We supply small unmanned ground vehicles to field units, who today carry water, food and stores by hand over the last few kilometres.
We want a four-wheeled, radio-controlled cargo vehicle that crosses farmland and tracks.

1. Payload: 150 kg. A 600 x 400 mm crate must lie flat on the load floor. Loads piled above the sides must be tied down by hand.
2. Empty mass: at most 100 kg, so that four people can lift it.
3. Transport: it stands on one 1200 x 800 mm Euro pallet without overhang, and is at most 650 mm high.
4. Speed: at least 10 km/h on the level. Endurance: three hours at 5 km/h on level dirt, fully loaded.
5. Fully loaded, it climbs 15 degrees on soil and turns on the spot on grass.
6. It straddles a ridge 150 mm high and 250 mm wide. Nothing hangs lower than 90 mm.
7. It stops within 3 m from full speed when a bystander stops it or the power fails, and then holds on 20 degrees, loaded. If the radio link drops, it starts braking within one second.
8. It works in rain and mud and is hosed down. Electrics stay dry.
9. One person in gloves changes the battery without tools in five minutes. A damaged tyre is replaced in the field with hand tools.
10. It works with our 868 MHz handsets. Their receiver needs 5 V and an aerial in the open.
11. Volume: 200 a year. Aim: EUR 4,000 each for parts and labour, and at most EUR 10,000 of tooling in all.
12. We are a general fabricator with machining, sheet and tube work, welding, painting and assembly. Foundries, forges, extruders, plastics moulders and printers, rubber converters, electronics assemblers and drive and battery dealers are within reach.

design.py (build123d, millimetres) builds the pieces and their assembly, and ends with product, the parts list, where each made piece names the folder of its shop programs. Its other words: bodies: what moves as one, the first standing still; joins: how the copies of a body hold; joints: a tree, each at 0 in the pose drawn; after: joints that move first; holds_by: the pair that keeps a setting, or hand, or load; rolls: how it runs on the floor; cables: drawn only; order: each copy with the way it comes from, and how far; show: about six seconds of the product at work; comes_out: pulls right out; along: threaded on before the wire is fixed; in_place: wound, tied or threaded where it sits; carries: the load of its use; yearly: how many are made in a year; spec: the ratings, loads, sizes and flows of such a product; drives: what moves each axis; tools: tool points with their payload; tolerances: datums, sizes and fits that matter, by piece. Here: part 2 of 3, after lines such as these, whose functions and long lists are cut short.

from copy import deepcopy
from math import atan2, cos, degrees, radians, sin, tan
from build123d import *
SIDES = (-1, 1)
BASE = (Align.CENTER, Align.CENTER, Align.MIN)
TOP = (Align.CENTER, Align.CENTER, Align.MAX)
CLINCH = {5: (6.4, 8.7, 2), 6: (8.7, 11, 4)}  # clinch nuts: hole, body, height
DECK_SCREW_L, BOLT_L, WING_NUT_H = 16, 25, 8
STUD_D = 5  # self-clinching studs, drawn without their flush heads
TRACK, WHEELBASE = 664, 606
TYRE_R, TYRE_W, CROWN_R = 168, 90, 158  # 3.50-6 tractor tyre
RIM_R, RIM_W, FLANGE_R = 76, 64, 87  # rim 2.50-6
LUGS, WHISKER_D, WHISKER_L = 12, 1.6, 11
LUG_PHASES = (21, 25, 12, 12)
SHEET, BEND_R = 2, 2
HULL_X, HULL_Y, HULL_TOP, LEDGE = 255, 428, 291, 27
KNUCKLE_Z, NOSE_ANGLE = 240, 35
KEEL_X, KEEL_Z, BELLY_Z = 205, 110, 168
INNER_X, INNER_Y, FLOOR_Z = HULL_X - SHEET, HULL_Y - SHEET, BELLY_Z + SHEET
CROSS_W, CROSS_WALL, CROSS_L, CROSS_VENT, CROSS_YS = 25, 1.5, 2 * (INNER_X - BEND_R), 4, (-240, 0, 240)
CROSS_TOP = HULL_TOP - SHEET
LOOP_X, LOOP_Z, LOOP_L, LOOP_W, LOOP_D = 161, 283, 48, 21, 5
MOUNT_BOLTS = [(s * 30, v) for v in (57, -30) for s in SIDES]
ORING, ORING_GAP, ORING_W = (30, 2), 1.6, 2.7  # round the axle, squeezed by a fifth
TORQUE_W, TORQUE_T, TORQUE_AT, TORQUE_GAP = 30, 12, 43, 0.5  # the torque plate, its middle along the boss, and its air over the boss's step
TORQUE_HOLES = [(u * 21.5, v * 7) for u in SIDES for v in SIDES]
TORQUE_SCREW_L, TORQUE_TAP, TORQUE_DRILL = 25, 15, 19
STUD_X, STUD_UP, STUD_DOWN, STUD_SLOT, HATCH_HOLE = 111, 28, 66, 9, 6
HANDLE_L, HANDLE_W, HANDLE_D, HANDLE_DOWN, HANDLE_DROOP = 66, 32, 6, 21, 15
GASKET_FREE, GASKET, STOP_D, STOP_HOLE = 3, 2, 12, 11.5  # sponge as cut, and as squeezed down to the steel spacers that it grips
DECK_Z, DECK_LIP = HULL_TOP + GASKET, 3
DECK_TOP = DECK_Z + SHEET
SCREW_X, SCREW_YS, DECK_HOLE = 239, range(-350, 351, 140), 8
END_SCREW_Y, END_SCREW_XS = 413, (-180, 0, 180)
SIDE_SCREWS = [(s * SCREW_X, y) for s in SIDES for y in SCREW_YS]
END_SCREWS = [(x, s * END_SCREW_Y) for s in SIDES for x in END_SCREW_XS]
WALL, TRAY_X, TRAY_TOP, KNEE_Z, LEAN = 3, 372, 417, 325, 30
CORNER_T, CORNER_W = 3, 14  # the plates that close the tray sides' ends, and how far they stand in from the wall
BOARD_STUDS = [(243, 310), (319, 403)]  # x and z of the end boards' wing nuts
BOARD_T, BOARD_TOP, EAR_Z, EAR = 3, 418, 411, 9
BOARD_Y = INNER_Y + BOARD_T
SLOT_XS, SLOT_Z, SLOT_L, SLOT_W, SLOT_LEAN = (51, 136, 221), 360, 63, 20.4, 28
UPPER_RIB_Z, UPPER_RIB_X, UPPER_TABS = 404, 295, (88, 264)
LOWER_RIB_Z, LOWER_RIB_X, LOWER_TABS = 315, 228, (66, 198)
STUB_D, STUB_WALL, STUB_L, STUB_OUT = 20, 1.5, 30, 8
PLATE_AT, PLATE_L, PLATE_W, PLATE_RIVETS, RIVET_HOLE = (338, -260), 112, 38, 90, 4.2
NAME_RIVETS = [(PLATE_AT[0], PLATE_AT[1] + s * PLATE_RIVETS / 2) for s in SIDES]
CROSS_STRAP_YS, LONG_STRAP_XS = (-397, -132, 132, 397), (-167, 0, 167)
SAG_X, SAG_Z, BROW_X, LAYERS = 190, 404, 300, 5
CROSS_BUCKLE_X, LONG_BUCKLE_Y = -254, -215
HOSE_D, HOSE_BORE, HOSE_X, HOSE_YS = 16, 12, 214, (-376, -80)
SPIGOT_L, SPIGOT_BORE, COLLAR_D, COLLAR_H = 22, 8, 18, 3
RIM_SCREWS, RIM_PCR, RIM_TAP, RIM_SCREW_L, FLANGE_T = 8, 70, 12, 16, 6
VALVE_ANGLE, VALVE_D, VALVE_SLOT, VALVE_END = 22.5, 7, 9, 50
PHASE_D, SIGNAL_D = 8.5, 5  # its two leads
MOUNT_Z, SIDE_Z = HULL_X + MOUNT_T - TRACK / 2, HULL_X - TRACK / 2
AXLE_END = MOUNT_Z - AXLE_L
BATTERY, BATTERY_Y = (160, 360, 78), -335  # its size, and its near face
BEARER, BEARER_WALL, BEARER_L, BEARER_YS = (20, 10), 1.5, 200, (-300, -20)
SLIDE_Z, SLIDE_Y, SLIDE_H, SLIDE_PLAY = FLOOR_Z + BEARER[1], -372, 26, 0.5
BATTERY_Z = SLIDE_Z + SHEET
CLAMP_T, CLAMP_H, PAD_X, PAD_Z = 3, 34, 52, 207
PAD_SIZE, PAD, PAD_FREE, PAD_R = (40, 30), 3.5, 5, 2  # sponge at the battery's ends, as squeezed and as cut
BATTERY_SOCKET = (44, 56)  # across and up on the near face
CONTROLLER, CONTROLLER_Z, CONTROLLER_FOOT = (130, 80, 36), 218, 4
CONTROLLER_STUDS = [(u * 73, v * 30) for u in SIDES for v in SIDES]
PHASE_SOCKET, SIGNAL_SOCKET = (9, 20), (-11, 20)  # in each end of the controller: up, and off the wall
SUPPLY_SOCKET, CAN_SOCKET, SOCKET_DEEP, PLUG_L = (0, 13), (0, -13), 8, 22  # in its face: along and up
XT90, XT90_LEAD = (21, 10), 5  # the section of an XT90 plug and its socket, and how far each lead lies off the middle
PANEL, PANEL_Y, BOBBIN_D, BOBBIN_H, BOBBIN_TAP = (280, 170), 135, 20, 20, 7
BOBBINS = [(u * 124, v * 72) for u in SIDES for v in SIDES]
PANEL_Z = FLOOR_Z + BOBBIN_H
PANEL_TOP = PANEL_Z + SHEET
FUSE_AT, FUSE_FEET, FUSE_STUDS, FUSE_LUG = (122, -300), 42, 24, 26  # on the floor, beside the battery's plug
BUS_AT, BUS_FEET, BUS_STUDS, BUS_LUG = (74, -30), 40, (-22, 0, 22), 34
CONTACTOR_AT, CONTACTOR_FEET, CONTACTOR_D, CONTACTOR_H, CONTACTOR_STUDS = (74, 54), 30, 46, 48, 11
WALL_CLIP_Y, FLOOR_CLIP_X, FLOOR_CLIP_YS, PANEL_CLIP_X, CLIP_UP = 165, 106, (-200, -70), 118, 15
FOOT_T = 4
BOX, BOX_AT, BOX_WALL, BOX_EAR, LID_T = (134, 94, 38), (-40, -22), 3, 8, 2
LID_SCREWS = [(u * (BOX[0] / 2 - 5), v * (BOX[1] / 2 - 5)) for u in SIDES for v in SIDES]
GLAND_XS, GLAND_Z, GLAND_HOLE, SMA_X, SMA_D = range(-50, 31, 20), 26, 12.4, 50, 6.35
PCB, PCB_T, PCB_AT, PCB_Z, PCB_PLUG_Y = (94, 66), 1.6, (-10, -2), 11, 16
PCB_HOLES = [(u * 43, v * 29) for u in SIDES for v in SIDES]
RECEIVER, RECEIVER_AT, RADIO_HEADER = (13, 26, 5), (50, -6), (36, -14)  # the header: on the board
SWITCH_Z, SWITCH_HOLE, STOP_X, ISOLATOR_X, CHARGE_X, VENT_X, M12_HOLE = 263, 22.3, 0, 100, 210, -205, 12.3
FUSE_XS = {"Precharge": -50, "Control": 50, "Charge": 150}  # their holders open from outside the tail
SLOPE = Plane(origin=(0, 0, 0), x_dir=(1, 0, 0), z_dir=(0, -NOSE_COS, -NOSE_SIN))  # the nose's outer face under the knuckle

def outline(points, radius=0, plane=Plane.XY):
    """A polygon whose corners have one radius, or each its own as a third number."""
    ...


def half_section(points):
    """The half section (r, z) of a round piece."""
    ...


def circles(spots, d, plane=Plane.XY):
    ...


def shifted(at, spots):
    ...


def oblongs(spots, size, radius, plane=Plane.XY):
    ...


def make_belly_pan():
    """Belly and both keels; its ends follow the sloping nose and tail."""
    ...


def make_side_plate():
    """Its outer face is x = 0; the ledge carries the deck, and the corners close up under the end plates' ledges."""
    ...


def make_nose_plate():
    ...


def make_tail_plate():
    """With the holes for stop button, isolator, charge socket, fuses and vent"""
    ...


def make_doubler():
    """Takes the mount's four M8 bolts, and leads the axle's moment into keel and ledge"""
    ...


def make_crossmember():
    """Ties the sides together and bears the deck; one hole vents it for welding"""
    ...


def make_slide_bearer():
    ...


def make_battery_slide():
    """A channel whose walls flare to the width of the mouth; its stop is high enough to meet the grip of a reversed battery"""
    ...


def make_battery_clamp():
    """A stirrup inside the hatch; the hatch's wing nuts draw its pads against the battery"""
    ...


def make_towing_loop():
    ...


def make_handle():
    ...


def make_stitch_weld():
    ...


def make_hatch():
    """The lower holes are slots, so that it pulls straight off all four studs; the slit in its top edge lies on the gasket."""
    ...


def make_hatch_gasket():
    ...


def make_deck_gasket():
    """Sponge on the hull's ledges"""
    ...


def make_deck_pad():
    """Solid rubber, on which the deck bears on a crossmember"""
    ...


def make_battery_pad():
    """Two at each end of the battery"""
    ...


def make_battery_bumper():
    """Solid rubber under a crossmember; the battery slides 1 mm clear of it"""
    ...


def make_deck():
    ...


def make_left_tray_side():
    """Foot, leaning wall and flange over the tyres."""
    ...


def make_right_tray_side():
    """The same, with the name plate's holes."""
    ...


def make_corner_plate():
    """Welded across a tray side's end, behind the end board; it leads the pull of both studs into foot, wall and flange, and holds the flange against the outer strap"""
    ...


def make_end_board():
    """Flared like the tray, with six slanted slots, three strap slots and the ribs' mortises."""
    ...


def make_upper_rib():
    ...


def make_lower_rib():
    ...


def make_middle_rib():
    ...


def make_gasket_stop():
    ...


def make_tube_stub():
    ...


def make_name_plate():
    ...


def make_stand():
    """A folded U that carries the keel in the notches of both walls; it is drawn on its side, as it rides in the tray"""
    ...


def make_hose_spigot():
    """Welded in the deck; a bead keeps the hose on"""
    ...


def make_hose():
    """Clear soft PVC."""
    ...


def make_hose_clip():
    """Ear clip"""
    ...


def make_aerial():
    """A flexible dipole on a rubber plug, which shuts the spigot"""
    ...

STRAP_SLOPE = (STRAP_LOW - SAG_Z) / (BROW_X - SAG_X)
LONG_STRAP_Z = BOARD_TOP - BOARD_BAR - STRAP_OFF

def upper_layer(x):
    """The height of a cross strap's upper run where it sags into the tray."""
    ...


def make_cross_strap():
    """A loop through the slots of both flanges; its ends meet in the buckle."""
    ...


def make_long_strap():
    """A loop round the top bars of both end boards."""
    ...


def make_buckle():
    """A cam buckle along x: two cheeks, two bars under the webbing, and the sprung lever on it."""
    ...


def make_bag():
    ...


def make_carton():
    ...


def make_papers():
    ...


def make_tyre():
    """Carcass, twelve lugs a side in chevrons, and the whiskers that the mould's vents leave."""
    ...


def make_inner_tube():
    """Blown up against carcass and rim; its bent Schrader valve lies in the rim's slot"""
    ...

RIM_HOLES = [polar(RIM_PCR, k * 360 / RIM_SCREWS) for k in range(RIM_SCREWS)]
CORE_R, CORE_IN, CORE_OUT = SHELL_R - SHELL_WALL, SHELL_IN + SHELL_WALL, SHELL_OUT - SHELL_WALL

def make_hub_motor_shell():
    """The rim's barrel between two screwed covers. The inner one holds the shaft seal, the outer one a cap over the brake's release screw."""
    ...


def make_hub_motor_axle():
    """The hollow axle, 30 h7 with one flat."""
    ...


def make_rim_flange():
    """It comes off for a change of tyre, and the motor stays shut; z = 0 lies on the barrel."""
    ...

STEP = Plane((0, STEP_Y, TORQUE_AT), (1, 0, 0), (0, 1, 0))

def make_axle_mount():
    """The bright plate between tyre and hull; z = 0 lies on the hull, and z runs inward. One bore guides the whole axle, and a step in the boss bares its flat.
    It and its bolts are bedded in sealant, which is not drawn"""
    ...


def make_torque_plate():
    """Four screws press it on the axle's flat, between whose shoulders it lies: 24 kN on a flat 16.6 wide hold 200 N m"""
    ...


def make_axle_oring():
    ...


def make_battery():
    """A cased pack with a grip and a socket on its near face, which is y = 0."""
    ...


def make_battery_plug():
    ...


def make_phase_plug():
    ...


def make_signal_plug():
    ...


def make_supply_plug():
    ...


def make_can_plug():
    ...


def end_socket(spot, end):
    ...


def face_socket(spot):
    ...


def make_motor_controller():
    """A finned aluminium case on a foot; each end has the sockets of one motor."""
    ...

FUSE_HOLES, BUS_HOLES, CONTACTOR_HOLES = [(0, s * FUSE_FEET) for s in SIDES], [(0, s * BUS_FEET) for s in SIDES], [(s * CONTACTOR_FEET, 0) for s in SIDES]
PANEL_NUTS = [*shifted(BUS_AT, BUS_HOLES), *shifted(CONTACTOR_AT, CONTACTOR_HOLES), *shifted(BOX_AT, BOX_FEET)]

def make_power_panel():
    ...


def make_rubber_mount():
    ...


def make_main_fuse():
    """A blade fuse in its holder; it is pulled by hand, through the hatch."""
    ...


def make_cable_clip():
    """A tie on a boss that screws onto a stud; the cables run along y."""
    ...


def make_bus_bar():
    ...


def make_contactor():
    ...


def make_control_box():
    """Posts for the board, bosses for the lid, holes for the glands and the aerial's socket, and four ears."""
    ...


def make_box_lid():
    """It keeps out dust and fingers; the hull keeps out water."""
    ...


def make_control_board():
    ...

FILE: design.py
def make_receiver():
    with BuildPart() as module:
        extrude(oblongs([(0, 0)], RECEIVER[:2], 1), RECEIVER[2])
    return module.part


SMA_L, SMA_PLUG_L, SMA_IN, HOLDER_DEEP = 11, 16, 7, 34


def make_aerial_socket():
    """SMA bulkhead; z = 0 is the box's inner face."""
    with BuildPart() as socket:
        Cylinder(SMA_D / 2, SMA_L, align=BASE)
        extrude(hexagon(8), -2)
        Cylinder(1.5, SMA_IN, align=TOP)
    return socket.part


def make_aerial_nut():
    return nut(SMA_D, 8, 2)


def make_aerial_plug():
    """SMA; z = 0 lies on the socket's end."""
    with BuildPart() as body:
        extrude(hexagon(8, Plane.XY.offset(-4)), 8)
        Cylinder(2.2, SMA_PLUG_L, align=BASE)
        Cylinder(SMA_D / 2, 4, align=TOP, mode=Mode.SUBTRACT)
    return body.part


def make_panel_fuse():
    """The holder, with its sealed screw cap; z = 0 is the tail plate's outer face."""
    with BuildPart() as holder:
        revolve(half_section([(0, -HOLDER_DEEP), (5, -HOLDER_DEEP), (5, -12), (6, -12), (6, 0), (8.5, 0), (8.5, 3), (7, 3), (7, 14, 1.5), (0, 14)]))
    return holder.part


STOP_DEEP, STOP_TRAVEL, ISOLATOR_DEEP, ISOLATOR_STUDS, CHARGE_DEEP, NECK_D, NECK_L = 38, 4, 32, 10, 22, 22, 10


def make_stop_button():
    """z = 0 is the tail plate's outer face."""
    with BuildPart() as body:
        Cylinder(NECK_D / 2, STOP_DEEP, align=TOP)
        Cylinder(15, 8, align=BASE)
        extrude(circles([(0, 0)], 14, Plane.XY.offset(8)), -14, mode=Mode.SUBTRACT)
    return body.part


def make_stop_head():
    with BuildPart() as head:
        under = 8 + STOP_TRAVEL
        revolve(half_section([(0, -1), (6.95, -1), (6.95, under), (20, under), (20, under + 7, 4), (0, under + 10)]))
    return head.part


def make_isolator():
    with BuildPart() as body:
        extrude(circles([(0, 0)], 40, Plane.XY.offset(-SHEET)), SHEET - ISOLATOR_DEEP)
        extrude(circles([(0, 0)], NECK_D, Plane.XY.offset(-SHEET)), SHEET + NECK_L)
        extrude(circles([(s * ISOLATOR_STUDS, 0) for s in SIDES], 8, Plane.XY.offset(-ISOLATOR_DEEP)), -10)
        extrude(circles([(0, 0)], 12, Plane.XY.offset(NECK_L)), -14, mode=Mode.SUBTRACT)
        extrude(circles([(0, 0)], 18, Plane.XY.offset(NECK_L - 14)), -3, mode=Mode.SUBTRACT)
    return body.part


def make_isolator_knob():
    with BuildPart() as knob:
        extrude(circles([(0, 0)], 11.9, Plane.XY.offset(NECK_L)), -15)
        extrude(circles([(0, 0)], 17.8, Plane.XY.offset(NECK_L - 14.1)), -2.8)
        extrude(circles([(0, 0)], 20, Plane.XY.offset(NECK_L)), 3)
        extrude(oblongs([(0, 0)], (5, 19), 2, Plane.XY.offset(NECK_L)), 18)
    return knob.part


def make_charge_socket():
    """With its cap screwed on."""
    with BuildPart() as socket:
        revolve(half_section([(0, -CHARGE_DEEP), (NECK_D / 2, -CHARGE_DEEP), (NECK_D / 2, 0), (15, 0), (15, 3), (12.5, 3), (12.5, 14, 2), (0, 14)]))
    return socket.part


def make_vent():
    with BuildPart() as vent:
        Cylinder(6, 10, align=TOP)
        with BuildSketch():
            RegularPolygon(8.5, 6, major_radius=False)
        extrude(amount=3)
        Cylinder(8, 8, align=BASE)
    return vent.part


# ---- Standard parts ----

def hexagon(flats, plane=Plane.XY):
    with BuildSketch(plane) as sketch:
        RegularPolygon(flats / 2, 6, major_radius=False)
    return sketch.sketch


def screw(d, length, head, socket):
    """head: the head's half section from its edge up to the axis."""
    with BuildPart() as part:
        revolve(half_section([(0, -length), (d / 2 - 0.6, -length), (d / 2, 0.6 - length), (d / 2, 0), *head]))
        extrude(hexagon(socket, Plane.XY.offset(head[-1][1])), -0.55 * head[-1][1], mode=Mode.SUBTRACT)
    return part.part


def make_rim_screw():
    return screw(5, RIM_SCREW_L, [(4.25, 0), (4.25, 4.5), (3.8, 5), (0, 5)], 4)


def make_torque_screw():
    return screw(6, TORQUE_SCREW_L, [(5, 0), (5, 5.4), (4.5, 6), (0, 6)], 5)


def make_deck_screw():
    return screw(6, DECK_SCREW_L, [(6.8, 0), (6.8, 1.2), (4.9, 1.2), (4, 2.7, 2), (2.6, 3.3), (0, 3.3)], 4)


def button_screw(length):
    return screw(5, length, [(4.75, 0), (4.75, 0.5), (3.8, 2.1, 2.5), (2.1, 2.75), (0, 2.75)], 3)


def make_panel_screw():
    return button_screw(10)


def make_bobbin_screw():
    return button_screw(8)


def make_box_screw():
    with BuildPart() as part:
        revolve(half_section([(0, -9.5), (0.3, -9.5), (1.45, -7.2), (1.45, 0), (2.75, 0), (2.75, 1.3), (1.8, 2.4), (0, 2.4)]))
        for size in ((3, 0.7), (0.7, 3)):
            extrude(oblongs([(0, 0)], size, 0, Plane.XY.offset(2.4)), -1.3, mode=Mode.SUBTRACT)
    return part.part


def make_mount_bolt():
    with BuildPart() as bolt:
        revolve(half_section([(0, -BOLT_L), (3.4, -BOLT_L), (4, 0.6 - BOLT_L), (4, 0), (9, 0), (9, 1.2), (6.4, 2.4), (0, 2.4)]))
        extrude(hexagon(13), 8)
    return bolt.part


def nut(d, flats, height, collar=0):
    with BuildPart() as part:
        extrude(hexagon(flats), height)
        if collar:
            Cylinder(0.46 * flats, height + collar, align=BASE)
        Cylinder(d / 2, height + collar, align=BASE, mode=Mode.SUBTRACT)
    return part.part


def make_stud_nut():
    return nut(5, 8, 4.7, 1.5)


def make_thin_nut():
    return nut(12, 18, 6)


def make_gland_nut():
    return nut(12, 15, 3)


def make_switch_nut():
    return nut(NECK_D, 27, 5)


def make_wing_nut():
    """DIN 315, with a nylon insert between its wings."""
    with BuildPart() as part:
        Cone(5, 4, 6.5, align=BASE)
        for s in SIDES:
            extrude(outline([(s * 3.5, 2, 0), (s * 10, 6, 3), (s * 13.5, 13, 2.5), (s * 6.5, 13, 2.5), (s * 3.5, 6.5, 0)], plane=Plane.XZ), 1, both=True)
        Cylinder(3.7, WING_NUT_H, align=BASE)
        Cylinder(STUD_D / 2, 13, align=BASE, mode=Mode.SUBTRACT)
    return part.part


def stud(length):
    with BuildPart() as part:
        Cylinder(STUD_D / 2, length, align=BASE)
        chamfer(part.edges().sort_by(Axis.Z)[-1], 0.6)
    return part.part


def make_long_stud():
    return stud(16)


def make_short_stud():
    return stud(8)


def clinch_nut(d):
    hole, body, height = CLINCH[d]
    with BuildPart() as part:
        revolve(half_section([(d / 2, -0.9), (hole / 2, -0.9), (hole / 2, 0), (body / 2, 0), (body / 2, height), (d / 2, height)]))
    return part.part


def make_hull_nut():
    return clinch_nut(6)


def make_panel_nut():
    return clinch_nut(5)


def make_rivet():
    grip = SHEET + WALL
    with BuildPart() as rivet:
        revolve(half_section([(0, -grip - 2.4), (2.6, -grip - 2.2, 2), (3.5, -grip), (2, -grip), (2, 0), (3.5, 0), (2.6, 2.2, 2), (0, 2.4)]))
    return rivet.part


def make_gland():
    with BuildPart() as gland:
        revolve(half_section([(3.3, -8), (6, -8), (6, 5.5), (7.5, 5.5), (7.5, 17), (6, 22), (3.3, 22)]))
        extrude(hexagon(15) - circles([(0, 0)], 10), 3.5)
        extrude(hexagon(15, Plane.XY.offset(7)) - circles([(0, 0)], 10, Plane.XY.offset(7)), 9)
    return gland.part


# ---- Places ----

def frame(origin, x, z):
    return Plane(origin=origin, x_dir=x, z_dir=z).location


def on_slope(x, down, off):
    return Pos(0, -HULL_Y, KNUCKLE_Z) * SLOPE.location * Pos(x, -down, off)


def on_nose(x, z, off):
    return Pos(0, -HULL_Y, 0) * Plane.XZ.location * Pos(x, z, off)


def on_tail(x, off=0):
    return frame((x, HULL_Y + off, SWITCH_Z), (-1, 0, 0), (0, 1, 0))


TURNS = (Location(), Rot(0, 0, 180))  # the near end and the far end; the right side and the left side
FLIP = Rot(180, 0, 0)
WHEELS = {"near left wheel": (-1, -1), "near right wheel": (1, -1), "far left wheel": (-1, 1), "far right wheel": (1, 1)}
HUBS = [frame((s * TRACK / 2, e * WHEELBASE / 2, TYRE_R), (0, s, 0), (s, 0, 0)) for s, e in WHEELS.values()]
TREADS = [frame(hub.position, (0, -1, 0), (1, 0, 0)) * Rot(0, 0, 180 / LUGS - phase) for hub, phase in zip(HUBS, LUG_PHASES)]
RIM_ENDS = (Pos(0, 0, -RIM_W / 2) * FLIP, Pos(0, 0, RIM_W / 2))
MOUNTS = [hub * Pos(0, 0, SIDE_Z) * Rot(0, 180, 0) for hub in HUBS]
TORQUE_PLATES = [mount * STEP.location * Pos(0, 0, TORQUE_GAP) for mount in MOUNTS]
BOLTS = [hub * Pos(u, v) for hub in HUBS for u, v in MOUNT_BOLTS]
WALLS = [turn * frame((INNER_X, 0, CONTROLLER_Z), (0, -1, 0), (-1, 0, 0)) for turn in TURNS]
BOARDS = [turn * on_nose(0, 0, -SHEET) for turn in TURNS]
BOARD_SPOTS = [(s * x, z) for s in SIDES for x, z in BOARD_STUDS]
HATCH_STUDS = [*[on_nose(s * STUD_X, KNUCKLE_Z + STUD_UP, 0) for s in SIDES], *[on_slope(s * STUD_X, STUD_DOWN, 0) for s in SIDES]]
CORNERS = [board * Pos(0, 0, -CORNER_T / 2) * Rot(0, turn, 0) for board in BOARDS for turn in (180, 0)]
RIB_WELDS = [Pos(s * x, -BOARD_Y, z + BOARD_T) for xs, z in ((UPPER_TABS, UPPER_RIB_Z), (LOWER_TABS, LOWER_RIB_Z)) for s in SIDES for x in xs]
STUB_AT = (SLOT_XS[0] + (SLOT_L - SLOT_W) / 2 * sin(radians(SLOT_LEAN)), SLOT_Z + (SLOT_L - SLOT_W) / 2 * cos(radians(SLOT_LEAN)))
ON_PANEL = Pos(0, PANEL_Y, PANEL_TOP)
IN_BOX = ON_PANEL * Pos(*BOX_AT)
GLAND_SEATS = [IN_BOX * frame((x, BOX[1] / 2, GLAND_Z), (0, 0, 1), (0, 1, 0)) for x in GLAND_XS]
SMA_SEAT = IN_BOX * frame((SMA_X, BOX[1] / 2 - BOX_WALL, GLAND_Z), (0, 0, 1), (0, 1, 0))
CLIPS = [*[wall * Pos(s * WALL_CLIP_Y, 0) * Rot(0, 0, 90) for wall in WALLS for s in SIDES], *[Pos(FLOOR_CLIP_X, y, FLOOR_Z) for y in FLOOR_CLIP_YS], ON_PANEL * Pos(PANEL_CLIP_X, 0)]
BATTERY_MOUTH = frame((BATTERY_SOCKET[0], BATTERY_Y, BATTERY_Z + BATTERY_SOCKET[1]), (1, 0, 0), (0, -1, 0))
PADS = [frame((s * PAD_X, y, PAD_Z), (1, 0, 0), (0, way, 0)) for y, way in ((BATTERY_Y - PAD, 1), (BATTERY_Y + BATTERY[1] + PAD, -1)) for s in SIDES]

if __name__ == "__main__":
    side_plate, doubler, crossmember, bearer, loop = make_side_plate(), make_doubler(), make_crossmember(), make_slide_bearer(), make_towing_loop()
    hull_nut, long_stud, short_stud, wing_nut, deck_screw = make_hull_nut(), make_long_stud(), make_short_stud(), make_wing_nut(), make_deck_screw()
    deck_pad, battery_pad, end_board, rivet = make_deck_pad(), make_battery_pad(), make_end_board(), make_rivet()
    upper_rib, lower_rib, middle_rib, spigot, hose_clip = make_upper_rib(), make_lower_rib(), make_middle_rib(), make_hose_spigot(), make_hose_clip()
    cross_strap, long_strap, buckle = make_cross_strap(), make_long_strap(), make_buckle()
    tyre, tube, shell, axle, flange = make_tyre(), make_inner_tube(), make_hub_motor_shell(), make_hub_motor_axle(), make_rim_flange()
    rim_screw, oring, mount, bolt, torque_plate, torque_screw = make_rim_screw(), make_axle_oring(), make_axle_mount(), make_mount_bolt(), make_torque_plate(), make_torque_screw()
    controller, stud_nut, phase_plug, signal_plug, supply_plug, can_plug = make_motor_controller(), make_stud_nut(), make_phase_plug(), make_signal_plug(), make_supply_plug(), make_can_plug()
    bobbin, panel_nut, panel_screw, switch_nut = make_rubber_mount(), make_panel_nut(), make_panel_screw(), make_switch_nut()
    gland, gland_nut, box_screw, bobbin_screw = make_gland(), make_gland_nut(), make_box_screw(), make_bobbin_screw()
    gasket_stop, cable_clip, corner_plate, weld = make_gasket_stop(), make_cable_clip(), make_corner_plate(), make_stitch_weld()
    bumper, panel_fuse, thin_nut = make_battery_bumper(), make_panel_fuse(), make_thin_nut()
    assembly = Compound(children=[
        make_belly_pan(),  # Belly pan-1
        *[turn * Pos(HULL_X, 0, 0) * side_plate for turn in TURNS],  # Side plate
        Pos(0, -HULL_Y, KNUCKLE_Z) * make_nose_plate(),  # Nose plate-1
        TURNS[1] * Pos(0, -HULL_Y, KNUCKLE_Z) * make_tail_plate(),  # Tail plate-1
        *[place * Pos(0, 0, SHEET) * doubler for place in MOUNTS],  # Doubler
        *[Pos(0, y, CROSS_TOP - CROSS_W / 2) * crossmember for y in CROSS_YS],  # Crossmember
        *[Pos(0, y, FLOOR_Z + BEARER[1] / 2) * bearer for y in BEARER_YS],  # Slide bearer
        Pos(0, 0, SLIDE_Z) * make_battery_slide(),  # Battery slide-1
        *[turn * Pos(s * LOOP_X, -HULL_Y - LOOP_D / 2, LOOP_Z) * loop for turn in TURNS for s in SIDES],  # Towing loop
        *[turn * Pos(s * LOOP_X, -HULL_Y, LOOP_Z + LOOP_D / 2) * weld for turn in TURNS for s in SIDES],  # Loop weld
        *[Pos(x, y, CROSS_TOP) * FLIP * hull_nut for x, y in SIDE_SCREWS + END_SCREWS],  # Hull nut
        *[place * Pos(0, 0, -SHEET) * long_stud for place in HATCH_STUDS],  # Hatch stud
        *[wall * Pos(u, v, -SHEET) * long_stud for wall in WALLS for u, v in CONTROLLER_STUDS],  # Controller stud
        *[Pos(x, PANEL_Y + y, BELLY_Z) * short_stud for x, y in BOBBINS],  # Panel stud
        *[Pos(x, y, BELLY_Z) * long_stud for x, y in shifted(FUSE_AT, FUSE_HOLES)],  # Main fuse stud
        *[place * Pos(0, 0, -SHEET) * short_stud for place in CLIPS],  # Clip stud
        *[place * cable_clip for place in CLIPS],  # Cable clip
        *[place * gasket_stop for place in HATCH_STUDS],  # Hatch spacer
        *[Pos(x, y, HULL_TOP) * gasket_stop for x, y in SIDE_SCREWS + END_SCREWS],  # Deck spacer
        Pos(0, -HULL_Y, KNUCKLE_Z) * make_hatch_gasket(),  # Hatch gasket-1
        Pos(0, -HULL_Y, KNUCKLE_Z) * make_hatch(),  # Hatch-1
        Pos(on_slope(0, HANDLE_DOWN, GASKET + SHEET + HANDLE_D / 2).position) * Rot(HANDLE_DROOP, 0, 0) * make_handle(),  # Handle-1
        on_slope(0, HANDLE_DOWN - HANDLE_D / 2, GASKET + SHEET) * Rot(-90, 0, 0) * weld,  # Handle weld-1
        make_battery_clamp(),  # Battery clamp-1
        *[place * Pos(0, 0, GASKET + SHEET) * Rot(0, 0, 90) * wing_nut for place in HATCH_STUDS],  # Hatch wing nut
        Pos(0, 0, HULL_TOP) * make_deck_gasket(),  # Deck gasket-1
        *[Pos(0, y, CROSS_TOP) * deck_pad for y in CROSS_YS],  # Deck pad
        Pos(0, 0, DECK_Z) * make_deck(),  # Deck-1
        *[Pos(HOSE_X, y, DECK_TOP) * spigot for y in HOSE_YS],  # Hose spigot
        make_right_tray_side(),  # Right tray side-1
        TURNS[1] * make_left_tray_side(),  # Left tray side-1
        *[Pos(x, y, DECK_TOP + WALL * ((x, y) in SIDE_SCREWS)) * deck_screw for x, y in SIDE_SCREWS + END_SCREWS],  # Deck screw with thread lock
        *[place * corner_plate for place in CORNERS],  # Corner plate
        *[board * Pos(x, z, -CORNER_T) * long_stud for board in BOARDS for x, z in BOARD_SPOTS],  # Tray stud
        *[board * end_board for board in BOARDS],  # End board
        *[turn * Pos(0, -BOARD_Y, UPPER_RIB_Z) * upper_rib for turn in TURNS],  # Upper rib
        *[turn * Pos(0, -BOARD_Y, LOWER_RIB_Z) * lower_rib for turn in TURNS],  # Lower rib
        *[turn * Pos(-BOARD_T / 2, -BOARD_Y, (UPPER_RIB_Z + LOWER_RIB_Z + BOARD_T) / 2) * Rot(0, 90, 0) * middle_rib for turn in TURNS],  # Middle rib
        *[turn * place * weld for turn in TURNS for place in RIB_WELDS],  # Rib weld
        on_nose(*STUB_AT, STUB_OUT - STUB_L) * make_tube_stub(),  # Tube stub-1
        *[board * Pos(x, z, BOARD_T) * Rot(0, 0, 30 if z > SLOT_Z else 120) * wing_nut for board in BOARDS for x, z in BOARD_SPOTS],  # Tray wing nut
        Pos(*PLATE_AT, TRAY_TOP) * make_name_plate(),  # Name plate-1
        *[Pos(x, y, TRAY_TOP + SHEET) * rivet for x, y in NAME_RIVETS],  # Rivet
        *[Pos(0, y, 0) * cross_strap for y in CROSS_STRAP_YS],  # Cross strap
        *[Pos(CROSS_BUCKLE_X, y, upper_layer(CROSS_BUCKLE_X)) * Rot(0, degrees(atan2(STRAP_SLOPE, 1)), 0) * buckle for y in CROSS_STRAP_YS],  # Cross buckle
        *[Pos(x, 0, 0) * long_strap for x in LONG_STRAP_XS],  # Long strap
        *[Pos(x, LONG_BUCKLE_Y, LONG_STRAP_Z + LAYERS) * Rot(0, 0, -90) * buckle for x in LONG_STRAP_XS],  # Long buckle
        make_hose(),  # Hose-1
        *[Pos(HOSE_X, y, DECK_TOP + COLLAR_H + 5) * hose_clip for y in HOSE_YS],  # Hose clip
        make_aerial(),  # Aerial-1
        Pos(-123, 197, DECK_TOP) * make_papers(),  # Papers-1
        Pos(-2, 88, DECK_TOP) * make_bag(),  # Bag-1
        Pos(149, -25, DECK_TOP) * make_carton(),  # Carton-1
        Pos(-90, -360, DECK_TOP) * make_stand(),  # Stand-1
        *[tread * tyre for tread in TREADS],  # Tyre
        *[hub * Rot(0, 0, VALVE_ANGLE) * tube for hub in HUBS],  # Inner tube
        *[hub * shell for hub in HUBS],  # Hub motor shell
        *[hub * axle for hub in HUBS],  # Hub motor axle
        *[hub * end * flange for hub in HUBS for end in RIM_ENDS],  # Rim flange
        *[hub * end * Pos(u, v, FLANGE_T) * rim_screw for hub in HUBS for end in RIM_ENDS for u, v in RIM_HOLES],  # Rim screw with thread lock
        *[hub * Pos(0, 0, MOUNT_Z - ORING_W / 2) * oring for hub in HUBS],  # Axle O-ring
        *[place * mount for place in MOUNTS],  # Axle mount
        *[place * Pos(0, 0, MOUNT_Z) * bolt for place in BOLTS],  # Mount bolt with thread lock
        *[place * torque_plate for place in TORQUE_PLATES],  # Torque plate
        *[place * Pos(u, v, TORQUE_T) * torque_screw for place in TORQUE_PLATES for u, v in TORQUE_HOLES],  # Torque screw with thread lock
        *[wall * controller for wall in WALLS],  # Motor controller
        *[wall * Pos(u, v, CONTROLLER_FOOT) * stud_nut for wall in WALLS for u, v in CONTROLLER_STUDS],  # Controller nut
        Pos(*FUSE_AT, FLOOR_Z) * make_main_fuse(),  # Main fuse-1
        *[Pos(x, y, FLOOR_Z + FOOT_T) * stud_nut for x, y in shifted(FUSE_AT, FUSE_HOLES)],  # Main fuse nut
        *[wall * end_socket(PHASE_SOCKET, end).location * phase_plug for wall in WALLS for end in SIDES],  # Phase plug
        *[wall * end_socket(SIGNAL_SOCKET, end).location * signal_plug for wall in WALLS for end in SIDES],  # Signal plug
        *[wall * face_socket(SUPPLY_SOCKET).location * supply_plug for wall in WALLS],  # Supply plug
        *[wall * face_socket(CAN_SOCKET).location * can_plug for wall in WALLS],  # CAN plug
        *[Pos(x, PANEL_Y + y, FLOOR_Z) * bobbin for x, y in BOBBINS],  # Rubber mount
        Pos(0, PANEL_Y, PANEL_Z) * make_power_panel(),  # Power panel-1
        *[ON_PANEL * Pos(x, y, -SHEET) * FLIP * panel_nut for x, y in PANEL_NUTS],  # Panel nut
        *[ON_PANEL * Pos(x, y, FOOT_T) * panel_screw for x, y in PANEL_NUTS],  # Panel screw with thread lock
        *[ON_PANEL * Pos(x, y) * bobbin_screw for x, y in BOBBINS],  # Bobbin screw with thread lock
        ON_PANEL * Pos(*BUS_AT) * make_bus_bar(),  # Bus bar-1
        ON_PANEL * Pos(*CONTACTOR_AT) * make_contactor(),  # Contactor-1
        IN_BOX * make_control_box(),  # Control box-1
        IN_BOX * Pos(0, 0, BOX[2]) * make_box_lid(),  # Box lid-1
        *[IN_BOX * Pos(x, y, BOX[2] + LID_T) * box_screw for x, y in LID_SCREWS],  # Lid screw
        *[place * gland for place in GLAND_SEATS],  # Gland
        *[place * Pos(0, 0, -BOX_WALL) * FLIP * gland_nut for place in GLAND_SEATS],  # Gland nut
        IN_BOX * Pos(*PCB_AT, PCB_Z) * make_control_board(),  # Control board-1
        *[IN_BOX * Pos(x, y, PCB_Z + PCB_T) * box_screw for x, y in shifted(PCB_AT, PCB_HOLES)],  # Board screw
        IN_BOX * Pos(*RECEIVER_AT, BOX_WALL) * make_receiver(),  # Receiver-1
        SMA_SEAT * make_aerial_socket(),  # Aerial socket-1
        SMA_SEAT * Pos(0, 0, BOX_WALL) * make_aerial_nut(),  # Aerial nut-1
        SMA_SEAT * Pos(0, 0, SMA_L) * make_aerial_plug(),  # Aerial plug-1
        on_tail(STOP_X) * make_stop_button(),  # Stop button-1
        on_tail(STOP_X) * make_stop_head(),  # Stop button head-1
        on_tail(ISOLATOR_X) * make_isolator(),  # Isolator-1
        on_tail(ISOLATOR_X) * make_isolator_knob(),  # Isolator knob-1
        on_tail(CHARGE_X) * make_charge_socket(),  # Charge socket-1
        *[place * switch_nut for place in (on_tail(STOP_X, -SHEET) * FLIP, on_tail(CHARGE_X, -SHEET) * FLIP, on_tail(ISOLATOR_X))],  # Switch nut
        on_tail(VENT_X) * make_vent(),  # Vent-1
        on_tail(VENT_X, -SHEET) * FLIP * thin_nut,  # Vent nut-1
        on_tail(FUSE_XS["Precharge"]) * panel_fuse,  # Precharge fuse-1
        on_tail(FUSE_XS["Control"]) * panel_fuse,  # Control fuse-1
        on_tail(FUSE_XS["Charge"]) * panel_fuse,  # Charge fuse-1
        *[on_tail(x, -SHEET) * FLIP * thin_nut for x in FUSE_XS.values()],  # Fuse nut
        Pos(0, BATTERY_Y, BATTERY_Z) * make_battery(),  # Battery-1
        BATTERY_MOUTH * make_battery_plug(),  # Battery plug-1
        *[place * battery_pad for place in PADS],  # Battery pad
        *[Pos(0, y, CROSS_TOP - CROSS_W) * FLIP * bumper for y in CROSS_YS[:2]],  # Battery bumper
    ])


# ---- Cables ----

def cable(d, colour, corners):
    """A cable on the hull, by the corners of its way; each is rounded with a little over three diameters."""
    corners = [Vector(p) for p in corners]
    ways = [(b - a).normalized() for a, b in zip(corners, corners[1:])]
    through = [(corners[0], ways[0])]
    for corner, a, b in zip(corners[1:], ways, ways[1:]):
        back = 3.3 * d * tan(radians(a.get_angle(b) / 2))
        through += [(corner - a * back, a), (corner + b * back, b)]
    through.append((corners[-1], ways[-1]))
    return {"d": d, "finish": f"{colour} rubber", "through": [["hull", [round(v, 2) for v in p], [round(v, 4) for v in way]] for p, way in through]}


def spot(place, x=0, y=0, z=0):
    return (place * Pos(x, y, z)).position


def way(start, *steps):
    """Corners from a start; each step gives the coordinates that change."""
    corners = [Vector(start)]
    for step in steps:
        last = corners[-1]
        corners.append(Vector(step.get("x", last.X), step.get("y", last.Y), step.get("z", last.Z)) if isinstance(step, dict) else Vector(step))
    return corners


PLUG_OUT, STUD_R = PLUG_L - SOCKET_DEEP, 3
FUSE_IN, FUSE_OUT = (spot(Pos(*FUSE_AT, FLOOR_Z), 0, s * (FUSE_STUDS + STUD_R), FUSE_LUG) for s in SIDES)
BUS = [spot(ON_PANEL * Pos(*BUS_AT), 0, y, BUS_LUG) for y in BUS_STUDS]
SWITCHED, LIVE = (spot(ON_PANEL * Pos(*CONTACTOR_AT), s * CONTACTOR_STUDS, 0, CONTACTOR_H + 4) for s in SIDES)
COIL = spot(ON_PANEL * Pos(*CONTACTOR_AT), 0, CONTACTOR_D / 2 + 3, 12)
ISOLATOR_IN, ISOLATOR_OUT = (spot(on_tail(ISOLATOR_X), s * ISOLATOR_STUDS, 0, -ISOLATOR_DEEP - 10) for s in SIDES)

(PRECHARGE_IN, CONTROL_IN, CHARGE_IN), (PRECHARGE_OUT, CONTROL_OUT, CHARGE_OUT) = ([spot(on_tail(x), 0, *tab) for x in FUSE_XS.values()] for tab in ((-5, 3 - HOLDER_DEEP), (0, -HOLDER_DEEP)))
PLUS_PLUGS, MINUS_PLUGS = ([spot(wall * face_socket(SUPPLY_SOCKET).location, 0, up, PLUG_OUT) for wall in WALLS] for up in (XT90_LEAD, -XT90_LEAD))
CAN_PLUGS = [spot(wall * face_socket(CAN_SOCKET).location, z=PLUG_OUT) for wall in WALLS]
GLANDS = [seat.position for seat in GLAND_SEATS]
HEADERS = [spot(IN_BOX, x, PCB_AT[1] + PCB_PLUG_Y, PCB_Z + PCB_T) for x in GLAND_XS]
RECEIVER_TOP = spot(IN_BOX, *RECEIVER_AT, BOX_WALL + RECEIVER[2])
AISLE_X, CROSSING_Y, BEHIND_Y, UNDER_Z, POWER_D = 160, 48, PANEL_Y + PANEL[1] / 2, SWITCH_Z - 30, 7
X, Y, Z = Vector(1, 0, 0), Vector(0, 1, 0), Vector(0, 0, 1)


def motor_cable(hub, d, aside, socket):
    """Out of the axle, up beside the belly, and through a clip on the side to its end of the controller."""
    side, end = (1 if v > 0 else -1 for v in tuple(hub.position)[:2])
    plug_end = spot(WALLS[side < 0] * end_socket(socket, -side * end).location, z=PLUG_OUT)
    clip, along = Vector(side * (INNER_X - CLIP_UP), end * WALL_CLIP_Y, CONTROLLER_Z + aside), Y * end
    start, turn = (spot(hub, z=z) + along * aside for z in (CORE_IN, AXLE_END - 29))
    return cable(d, "black", way(start, turn, {"z": plug_end.Z}, clip + along * 35, clip - along * 20, plug_end + along * 20, plug_end))


def floor_run(side):
    """Beside the battery, down through both clips on the floor."""
    near, far = FLOOR_CLIP_YS
    return {"y": near - 55}, {"x": FLOOR_CLIP_X + side * 3.6, "y": near - 20, "z": FLOOR_Z + CLIP_UP}, {"y": far + 15}


def from_board(k, aside=0):
    """Up from a header of the control board and out through its gland."""
    return way(HEADERS[k] + X * aside, {"z": GLANDS[k].Z}, {"y": GLANDS[k].Y + 42})


CABLES = [
    # battery, main fuse, isolator, contactor and controllers: 10 mm2 in silicone, 100 A, so that the 80 A fuse guards them all
    cable(POWER_D, "red", way(spot(BATTERY_MOUTH, -XT90_LEAD, 0, PLUG_OUT), {"y": BATTERY_Y - 52}, {"x": FUSE_IN.X}, {"y": FUSE_IN.Y - 20, "z": FUSE_IN.Z}, FUSE_IN)),
    cable(POWER_D, "black", way(spot(BATTERY_MOUTH, XT90_LEAD, 0, PLUG_OUT), {"y": BATTERY_Y - 40}, {"x": 98}, {"y": BATTERY_Y + 30, "z": FUSE_IN.Z}, *floor_run(-1),
                                {"x": 98, "y": 5, "z": BUS[0].Z}, {"x": BUS[0].X, "y": 62}, BUS[0] - Y * STUD_R)),
    cable(POWER_D, "red", way(FUSE_OUT, *floor_run(1), {"x": PANEL_CLIP_X, "y": 5, "z": PANEL_TOP + CLIP_UP}, {"y": BEHIND_Y + 50}, ISOLATOR_IN - Y * 45, ISOLATOR_IN)),
    cable(POWER_D, "red", way(ISOLATOR_OUT, ISOLATOR_OUT - Y * 45, LIVE + Y * 90, LIVE + Y * STUD_R)),
    cable(POWER_D, "red", way(SWITCHED - Y * STUD_R, {"y": 152}, {"x": AISLE_X}, {"y": 0, "z": PLUS_PLUGS[0].Z}, PLUS_PLUGS[0])),
    cable(POWER_D, "red", way(SWITCHED - X * STUD_R, {"x": 36}, {"y": CROSSING_Y}, {"x": -AISLE_X, "z": PLUS_PLUGS[1].Z}, {"y": 0}, PLUS_PLUGS[1])),
    cable(POWER_D, "black", way(BUS[1] + X * STUD_R, {"x": AISLE_X}, {"y": 0}, MINUS_PLUGS[0])),
    cable(POWER_D, "black", way(BUS[1] - X * STUD_R, {"x": 46}, {"y": CROSSING_Y}, {"x": -AISLE_X}, {"y": 0}, MINUS_PLUGS[1])),
    # short taps to the fuses in the tail: 6 mm2
    cable(5, "red", way(SWITCHED + Y * STUD_R, {"y": BEHIND_Y + 80}, {"x": PRECHARGE_IN.X, "z": UNDER_Z}, {"y": PRECHARGE_IN.Y}, PRECHARGE_IN)),
    *[cable(5, "red", way(stud + Y * 4 - Z * 4, {"z": UNDER_Z}, {"x": tab.X, "y": tab.Y}, tab)) for stud, tab in ((ISOLATOR_OUT, CONTROL_IN), (ISOLATOR_IN, CHARGE_IN))],
    # each motor's own leads: 3 x 2.5 mm2 for the phases, and eight cores for Hall latches, thermistor and brake
    *[motor_cable(hub, PHASE_D, 2.7, PHASE_SOCKET) for hub in HUBS],
    *[motor_cable(hub, SIGNAL_D, -4.3, SIGNAL_SOCKET) for hub in HUBS],
    # control board: stop loop, coil, plus, minus, precharge, and CAN with the brakes' supply to the left and to the right; the contacts go into their housings behind the glands
    cable(4, "yellow", way(*from_board(0), {"y": BEHIND_Y + 70}, spot(on_tail(STOP_X), z=-STOP_DEEP - 40), spot(on_tail(STOP_X), z=-STOP_DEEP))),
    cable(4, "grey", way(*from_board(1), {"y": COIL.Y + 30, "z": COIL.Z}, {"x": COIL.X}, COIL)),
    cable(2, "orange", way(*from_board(2, -2.1), {"y": BEHIND_Y + 100}, PRECHARGE_OUT - Y * 20 - X * 12, PRECHARGE_OUT - Y * 10, PRECHARGE_OUT)),
    cable(2, "red", way(*from_board(2), {"y": BEHIND_Y + 60}, CONTROL_OUT - Y * 20, CONTROL_OUT)),
    cable(2, "black", way(*from_board(2, 2.1), {"y": BEHIND_Y, "z": BUS[2].Z + 8}, {"x": 42}, {"y": BUS[2].Y}, {"x": 56, "z": BUS[2].Z}, BUS[2] - X * STUD_R)),
    cable(4, "blue", way(*from_board(3), {"y": BEHIND_Y + 22, "z": 228}, {"x": -AISLE_X + 15}, {"y": 100, "z": CAN_PLUGS[1].Z}, {"y": 0}, CAN_PLUGS[1])),
    cable(4, "blue", way(*from_board(4), {"y": BEHIND_Y + 22, "z": 228}, {"x": AISLE_X - 15}, {"y": 130, "z": CAN_PLUGS[0].Z}, {"y": 0}, CAN_PLUGS[0])),
    # receiver: 5 V, ground and two serial wires to the board, and a pigtail to the box's socket; the aerial's coax lies in a loop, so that the deck lifts before it is unplugged
    *[cable(1.2, colour, way(spot(IN_BOX * Pos(*PCB_AT), RADIO_HEADER[0] + pin, RADIO_HEADER[1], PCB_Z + PCB_T), {"z": PANEL_TOP + 25 - pin}, {"x": RECEIVER_TOP.X - pin}, {"z": RECEIVER_TOP.Z}))
      for pin, colour in ((-3, "red"), (-1, "black"), (1, "yellow"), (3, "white"))],
    cable(1.2, "black", way(RECEIVER_TOP + Y * 9, {"z": GLANDS[0].Z}, spot(SMA_SEAT, z=-SMA_IN))),
    cable(3, "black", way(spot(SMA_SEAT, z=SMA_L + SMA_PLUG_L), {"y": BEHIND_Y + 6}, {"x": AISLE_X + 18}, {"y": 100, "z": 255}, {"y": HOSE_YS[1] - 130}, {"x": HOSE_X}, {"y": HOSE_YS[1], "z": 268}, {"z": DECK_Z - 3})),
    # charge socket: 1.5 mm2
    cable(3, "red", way(spot(on_tail(CHARGE_X), 4, 0, -CHARGE_DEEP), {"y": CHARGE_OUT.Y - 15}, {"x": CHARGE_OUT.X}, CHARGE_OUT)),
    cable(3, "black", way(spot(on_tail(CHARGE_X), -4, 0, -CHARGE_DEEP), {"y": 365}, {"x": 135, "y": 330, "z": 250}, {"y": BEHIND_Y}, {"y": BUS[2].Y + 40, "z": BUS[2].Z}, {"y": BUS[2].Y}, BUS[2] + X * STUD_R)),
]


# ---- The product ----

OLIVE, STEEL, ZINC, BLACK = "#43463a paint", "structural steel S355", "zinc steel", "black plastic"
RIM_SCREW, TORQUE_SCREW, PANEL_SCREW, BOBBIN_SCREW, DECK_SCREW = (f"{name} screw with thread lock" for name in ("Rim", "Torque", "Panel", "Bobbin", "Deck"))
MOUNT_BOLT, TYRE = "Mount bolt with thread lock", "tractor tyre 3.50-6 with inner tube and bent valve"
MOTOR = ("geared hub motor 48 V 800 W, planetary 8:1 without freewheel, 40 N m rated, 100 N m peak, spring-applied brake 8 N m on the rotor (coil 48 V 16 W), "
         "Hall sensors and thermistor, IP65, one-sided axle, split rim 2.50-6")
UP, DOWN, RIGHT, LEFT, NEAR, FAR = [0, 0, 1], [0, 0, -1], [1, 0, 0], [-1, 0, 0], [0, -1, 0], [0, 1, 0]
OFF_SLOPE = list(SLOPE.z_dir)


def made(name, material=STEEL, finish=OLIVE):
    return {name: {"folder": name.lower().replace(" ", "_"), "material": material, "finish": finish}}


def unit(name, what, finish, grams, **more):
    return {name: {"bought": what, "finish": finish, "grams": grams, **more}}


def standard(name, what, finish=ZINC):
    return {name: {"bought": what, "finish": finish}}


def thread(male, d, pitch, start, end):
    return {"male": male, "d": d, "pitch": pitch, "from": [0, 0, start], "to": [0, 0, end]}


def some(name, first, count=1):
    return [f"{name}-{k}" for k in range(first, first + count)]


def put(copies, side=None, travel=40):
    copies = [copies] if isinstance(copies, str) else copies
    return {"put": copies, "from": side, "travel": travel} if side else {"put": copies}


def lowered(copies, *moves):
    """Down into the open hull, and then along to its place."""
    return {"put": [copies] if isinstance(copies, str) else copies, "path": [*moves, [0, 0, 200]]}


def group(name, *steps):
    return {"group": name, "steps": list(steps)}


def turning(w):
    """What turns with the wheel w."""
    return [f"{name}-{w}" for name in ("Tyre", "Inner tube", "Hub motor shell")] + some("Rim flange", 2 * w - 1, 2) + some(RIM_SCREW, 2 * RIM_SCREWS * (w - 1) + 1, 2 * RIM_SCREWS)


def wheel_steps(w, side):
    """The mount is bolted on from outside, the tyre is fitted on the bench, and the axle is clamped from above."""
    out, back, first = [side, 0, 0], [-side, 0, 0], 2 * RIM_SCREWS * (w - 1) + 1
    return [
        put(f"Axle mount-{w}", out, 80), put(some(MOUNT_BOLT, 4 * w - 3, 4), out),
        group(f"wheel {w}", put([f"Hub motor shell-{w}", f"Hub motor axle-{w}"]), put(f"Rim flange-{2 * w - 1}", back, 120), put(some(RIM_SCREW, first, RIM_SCREWS), back),
              put([f"Tyre-{w}", f"Inner tube-{w}"], out, 110), put(f"Rim flange-{2 * w}", out), put(some(RIM_SCREW, first + RIM_SCREWS, RIM_SCREWS), out), put(f"Axle O-ring-{w}", back, 85)),
        put(f"@wheel {w}", out, 90), put(f"Torque plate-{w}", UP, 130), put(some(TORQUE_SCREW, 4 * w - 3, 4), UP, 130)]


def tray_steps(side, corners):
    """The corner plates take their studs, and are welded on."""
    return [put(side), *[step for k, out in zip(corners, (NEAR, FAR)) for step in (
        group(f"corner {k}", put(f"Corner plate-{k}"), put(some("Tray stud", 2 * k - 1, 2), [-v for v in out], 20)), put(f"@corner {k}", out))]]


def board_steps(k, out):
    """An end board is welded, and hung on its studs."""
    steps = [put(f"End board-{k}"), put([f"Upper rib-{k}", f"Lower rib-{k}"], out), put(f"Middle rib-{k}", out), put(some("Rib weld", len(RIB_WELDS) * (k - 1) + 1, len(RIB_WELDS)), UP, 10)] + [put("Tube stub-1", out)] * (k == 1)
    return [group(f"end board {k}", *steps), put(f"@end board {k}", out), put(some("Tray wing nut", 4 * k - 3, 4), out)]


PER_SIDE, PER_END = len(SCREW_YS), len(END_SCREW_XS)
SIDE_NUTS = {1: some("Hull nut", PER_SIDE + 1, PER_SIDE), 2: some("Hull nut", 1, PER_SIDE)}
END_NUTS = {"Nose plate-1": some("Hull nut", 2 * PER_SIDE + 1, PER_END), "Tail plate-1": some("Hull nut", 2 * PER_SIDE + PER_END + 1, PER_END)}
SIDE_STUDS = {k: some("Controller stud", 4 * k - 3, 4) + some("Clip stud", 2 * k - 1, 2) for k in (1, 2)}
FLOOR_STUDS = some("Panel stud", 1, 4) + some("Main fuse stud", 1, 2) + some("Clip stud", 5, 2)
DOUBLERS = {1: ["Doubler-2", "Doubler-4"], 2: ["Doubler-1", "Doubler-3"]}
TRAY_CORNERS = {"Right tray side-1": (2, 3), "Left tray side-1": (1, 4)}
WELDED = [  # MIG; the hull's seams run all round, the ribs are stitched
    *[(f"Side plate-{k}", other) for k in (1, 2) for other in ("Belly pan-1", *END_NUTS, *DOUBLERS[k], *some("Crossmember", 1, len(CROSS_YS)))],
    *[("Belly pan-1", other) for other in (*END_NUTS, *some("Slide bearer", 1, 2), *some("Doubler", 1, 4))], *[("Battery slide-1", other) for other in some("Slide bearer", 1, 2)],
    *[(plate, loop) for k, plate in enumerate(END_NUTS) for loop in some("Towing loop", 2 * k + 1, 2)], ("Hatch-1", "Handle-1"), ("Hatch-1", "Battery clamp-1"), ("End board-1", "Tube stub-1"),
    *[(side, f"Corner plate-{k}") for side, corners in TRAY_CORNERS.items() for k in corners], ("Handle-1", "Handle weld-1"), *zip(some("Towing loop", 1, 4), some("Loop weld", 1, 4)),
    *[(f"End board-{k // len(RIB_WELDS) + 1}", f"Rib weld-{k + 1}") for k in range(2 * len(RIB_WELDS))],
    *[(f"End board-{k}", f"{which} rib-{k}") for k in (1, 2) for which in ("Upper", "Lower", "Middle")], *[("Deck-1", spigot) for spigot in some("Hose spigot", 1, 2)]]
PRESSED = [  # nuts and studs are clinched, and plugs held by their contacts' springs
    *[(nut, f"Side plate-{k}") for k in (1, 2) for nut in SIDE_NUTS[k] + SIDE_STUDS[k]], *[(nut, plate) for plate, nuts in END_NUTS.items() for nut in nuts],
    ("Clip stud-7", "Power panel-1"), *[(stud, "Nose plate-1") for stud in some("Hatch stud", 1, 4)], *[(stud, "Belly pan-1") for stud in FLOOR_STUDS],
    *[(stud, f"Corner plate-{k}") for k in range(1, 5) for stud in some("Tray stud", 2 * k - 1, 2)], *[(nut, "Power panel-1") for nut in some("Panel nut", 1, len(PANEL_NUTS))],
    *[(plug, f"Motor controller-{k}") for k in (1, 2) for plug in (*some("Phase plug", 2 * k - 1, 2), *some("Signal plug", 2 * k - 1, 2), f"Supply plug-{k}", f"CAN plug-{k}")],
    ("Battery plug-1", "Battery-1"), ("Aerial-1", "Hose spigot-2"), *[("Hose-1", spigot) for spigot in some("Hose spigot", 1, 2)],
    *[(f"Tyre-{w}", f"Hub motor shell-{w}") for w in range(1, 5)]]  # the beads grip the barrel, and the air presses them on the flanges
GLUED = [*[(copy, "Nose plate-1") for copy in ("Hatch gasket-1", *some("Hatch spacer", 1, 4))], *[("Deck gasket-1", plate) for plate in (*some("Side plate", 1, 2), *END_NUTS)],
         *[(f"Deck pad-{k}", f"Crossmember-{k}") for k in (1, 2, 3)], ("Receiver-1", "Control box-1"),
         *zip(some("Battery pad", 1, 4), 2 * ["Battery clamp-1"] + 2 * ["Battery slide-1"]), *zip(some("Battery bumper", 1, 2), some("Crossmember", 1, 2))]
HATCH_NUTS = {f"hatch nut {k + 1}": place for k, place in enumerate(HATCH_STUDS)}
NUT_OFF = 16 * 360  # the turns that take a wing nut off its stud

product = {
    "name": "Four-wheeled cargo UGV (skid-steered ground robot)",
    "yearly": 200,
    "pieces": {
        **{k: v for name in ("Belly pan", "Side plate", "Nose plate", "Tail plate", "Doubler", "Crossmember", "Battery slide", "Towing loop", "Hatch", "Handle", "Deck", "Right tray side", "Left tray side",
                             "End board", "Upper rib", "Lower rib", "Middle rib", "Name plate", "Battery clamp", "Corner plate", "Stand") for k, v in made(name).items()},
        **{k: v for name in ("Slide bearer", "Tube stub", "Hose spigot") for k, v in made(name, "mild steel S235").items()},
        **{k: v for name in ("Hatch gasket", "Deck gasket", "Battery pad") for k, v in made(name, "foam", "black foam").items()},  # closed-cell EPDM sponge
        **made("Deck pad", "rubber EPDM", "black rubber"), **made("Battery bumper", "rubber EPDM", "black rubber"),
        **made("Axle mount", "aluminium A356", "aluminium"), **made("Torque plate", "steel C45", ZINC), **made("Power panel", "aluminium 5052-H32", "aluminium"),
        **made("Control box", "PA12", "grey plastic"), **made("Box lid", "aluminium 5052-H32", "aluminium"), **made("Control board", "FR4", "green plastic"),
        **{k: v for name in ("Rib", "Loop", "Handle") for k, v in unit(f"{name} weld", "MIG wire G3Si1, laid as a 20 mm stitch", OLIVE, 1.7, material="mild steel S235").items()},
        **unit("Tyre", TYRE, "#26282b rubber", 1400, material="rubber NR"), **unit("Inner tube", TYRE, "black rubber", 230, material="rubber"),
        **unit("Hub motor axle", MOTOR, ZINC, 3700), **unit("Rim flange", MOTOR, "black paint", 170),
        **unit("Hub motor shell", MOTOR, "black paint", 2300, threads=[{"male": False, "d": 5, "pitch": 0.8, "from": [*at, s * RIM_W / 2], "to": [*at, s * (RIM_W / 2 - RIM_TAP)]} for s in SIDES for at in RIM_HOLES]),
        **standard(RIM_SCREW, f"ISO4762 M5x{RIM_SCREW_L}"), **standard(TORQUE_SCREW, f"ISO4762 M6x{TORQUE_SCREW_L}"), **standard("Axle O-ring", "ORING 30x2", "black rubber"),  # the torque screws are drawn to 7 N m
        **standard("Hull nut", "CLINCH M6"), **standard("Panel nut", "CLINCH M5"), **standard(BOBBIN_SCREW, "ISO7380 M5x8"),
        **standard("Hatch stud", "STUD M5x16"), **standard("Tray stud", "STUD M5x16"), **standard("Controller stud", "STUD M5x16"), **standard("Panel stud", "STUD M5x8"),
        **standard("Main fuse stud", "STUD M5x16"), **standard("Clip stud", "STUD M5x8"), **standard("Controller nut", "ISO7040 M5"), **standard("Main fuse nut", "ISO7040 M5"), **standard(PANEL_SCREW, "ISO7380 M5x10"),
        **standard("Lid screw", "TAPPING 2.9x9.5"), **standard("Board screw", "TAPPING 2.9x9.5"), **standard("Rivet", f"RIVET 4x{SHEET + WALL}"), **standard("Gland", "GLAND M12", BLACK),
        **standard("Vent nut", "ISO4035 M12x1.5"), **standard("Fuse nut", "ISO4035 M12x1.5"),
        **unit(DECK_SCREW, f"flanged button head screw ISO 7380-2 M6x{DECK_SCREW_L}", ZINC, 4.7, threads=[thread(True, 6, 1, 0, -DECK_SCREW_L)]),
        **unit(MOUNT_BOLT, f"hexagon flange bolt DIN 6921 M8x{BOLT_L} 8.8", ZINC, 16, threads=[thread(True, 8, 1.25, 0, -BOLT_L)]),
        **{k: v for name in ("Hatch", "Tray") for k, v in unit(f"{name} wing nut", "self-locking wing nut M5 with nylon insert", ZINC, 5, threads=[thread(False, 5, 0.8, 0, WING_NUT_H)]).items()},
        **{k: v for name in ("Hatch", "Deck") for k, v in unit(f"{name} spacer", "steel spacer 12 x 6.4 x 2", ZINC, 1.3, material="steel").items()},
        **unit("Cable clip", "stud-mount cable tie M5", BLACK, 1.2, material="PA6", threads=[thread(False, 5, 0.8, 0, 7)]),
        **unit("Gland nut", "brass lock nut M12x1.5", "nickel", 2, threads=[thread(False, 12, 1.5, 0, 3)]),
        **unit("Switch nut", "panel nut M22x1", ZINC, 9, threads=[thread(False, NECK_D, 1, 0, 5)]),
        # each strap is sewn to its buckle, and sold with it; it lets out over a load 300 above the rim, and its spare tail is not drawn
        **unit("Cross strap", "cam buckle strap 25 mm x 2.5 m", "#555c62 fabric", 62, material="fabric", flexible=True), **unit("Cross buckle", "cam buckle strap 25 mm x 2.5 m", ZINC, 35, material="zinc"),
        **unit("Long strap", "cam buckle strap 25 mm x 3 m", "#33383c fabric", 75, material="fabric", flexible=True), **unit("Long buckle", "cam buckle strap 25 mm x 3 m", ZINC, 35, material="zinc"),
        **unit("Hose", "clear soft PVC hose 12 x 16", "clear", 75, material="TPE", tube=HOSE_D), **unit("Hose clip", "ear clip 16, stainless", "stainless steel", 3),
        **unit("Aerial", "flexible 868 MHz dipole antenna with grommet and SMA lead", "black rubber", 12, material="rubber"),
        **unit("Aerial plug", "SMA plug, crimped on the coax", "brass", 3, threads=[thread(False, SMA_D, 0.7, -4, 0)]),
        **unit("Aerial socket", "SMA bulkhead socket with U.FL pigtail", "brass", 3, threads=[thread(True, SMA_D, 0.7, SMA_L, 0)]),
        **unit("Aerial nut", "SMA panel nut 1/4-36", "brass", 0.5, threads=[thread(False, SMA_D, 0.7, 0, 2)]),
        **unit("Battery", "lithium battery pack 48 V 30 Ah (13S6P) with BMS protection and thermistor", "#20242a plastic", 8000),
        **unit("Battery plug", "keyed two-pole plug XT90, 90 A", "yellow plastic", 12), **unit("Supply plug", "keyed two-pole plug XT90, 90 A", "yellow plastic", 12),
        **unit("Phase plug", "keyed round three-pole plug, 60 A", "yellow plastic", 9), **unit("Signal plug", "keyed round eight-pin plug", BLACK, 5), **unit("CAN plug", "keyed sealed four-pin plug", BLACK, 3),
        **unit("Motor controller", "dual FOC motor controller 48 V 2 x 50 A with CAN, regenerative braking and two brake outputs on a supply pin of their own, which halve their voltage once the brakes are open", "aluminium", 600),
        **unit("Main fuse", "MAXI blade fuse 80 A 58 V in its stud holder", BLACK, 60), **unit("Bus bar", "three-stud bus bar 150 A", BLACK, 80), **unit("Contactor", "sealed DC contactor 100 A, coil 48 V 5 W", BLACK, 190),
        **{k: v for name, amps in zip(FUSE_XS, (0.16, 2.5, 8)) for k, v in
           unit(f"{name} fuse", f"slow fuse 5 x 20, {amps} A 125 V DC, in a panel holder M12, IP67", BLACK, 9, threads=[thread(True, 12, 1.5, 0, -12)]).items()},
        **unit("Rubber mount", "rubber bobbin mount 20 x 20, M5 both ends", "black rubber", 18, threads=[thread(False, 5, 0.8, 0, BOBBIN_TAP), thread(False, 5, 0.8, BOBBIN_H, BOBBIN_H - BOBBIN_TAP)]),
        **unit("Receiver", "868 MHz radio-control receiver 5 V with failsafe and aerial socket", BLACK, 3),
        **unit("Stop button", "latching emergency stop switch 22 mm, IP65, 60 V 3 A", "yellow plastic", 35, threads=[thread(True, NECK_D, 1, 0, -14)]),
        **unit("Stop button head", "latching emergency stop switch 22 mm, IP65, 60 V 3 A", "red plastic", 12),
        **unit("Isolator", "battery isolator switch 100 A 60 V, IP65", BLACK, 110, threads=[thread(True, NECK_D, 1, -SHEET, NECK_L)]),
        **unit("Isolator knob", "battery isolator switch 100 A 60 V, IP65", "red plastic", 8),
        **unit("Charge socket", "two-pole charge socket 60 V 10 A with cap, IP65", "chrome", 35, threads=[thread(True, NECK_D, 1, 0, -14)]),
        **unit("Vent", "membrane vent plug M12x1.5", BLACK, 4, threads=[thread(True, 12, 1.5, 0, -10)]),
        **unit("Bag", "padded bag", "#9a9075 fabric", 700, material="fabric", prop=True), **unit("Carton", "carton", "#16304f paint", 600, material="card", prop=True),
        **unit("Papers", "delivery papers A4", "white paint", 30, material="card", prop=True),
    },
    "bodies": {"hull": [], **{name: turning(w) for w, name in enumerate(WHEELS, 1)}, "hatch": ["Hatch-1", "Handle-1", "Handle weld-1", "Battery clamp-1", *some("Battery pad", 1, 2)],
               **{name: [f"Hatch wing nut-{k}"] for k, name in enumerate(HATCH_NUTS, 1)},
               "stop button": ["Stop button head-1"], "isolator": ["Isolator knob-1"]},
    "joins": [*[[a, b, "weld"] for a, b in WELDED], *[[a, b, "press"] for a, b in PRESSED], *[[a, b, "glue"] for a, b in GLUED], ["Battery-1", "Battery slide-1", "rests"],
              *[[clip, "Hose-1", "clamp"] for clip in some("Hose clip", 1, 2)], *[[cargo, "Deck-1", "rests"] for cargo in ("Papers-1", "Bag-1", "Carton-1", "Stand-1")],
              # the straps are looped through slots and drawn tight in their buckles
              *[[strap, side, "tie"] for strap in some("Cross strap", 1, 4) for side in TRAY_CORNERS], *[[strap, board, "tie"] for strap in some("Long strap", 1, 3) for board in some("End board", 1, 2)]],
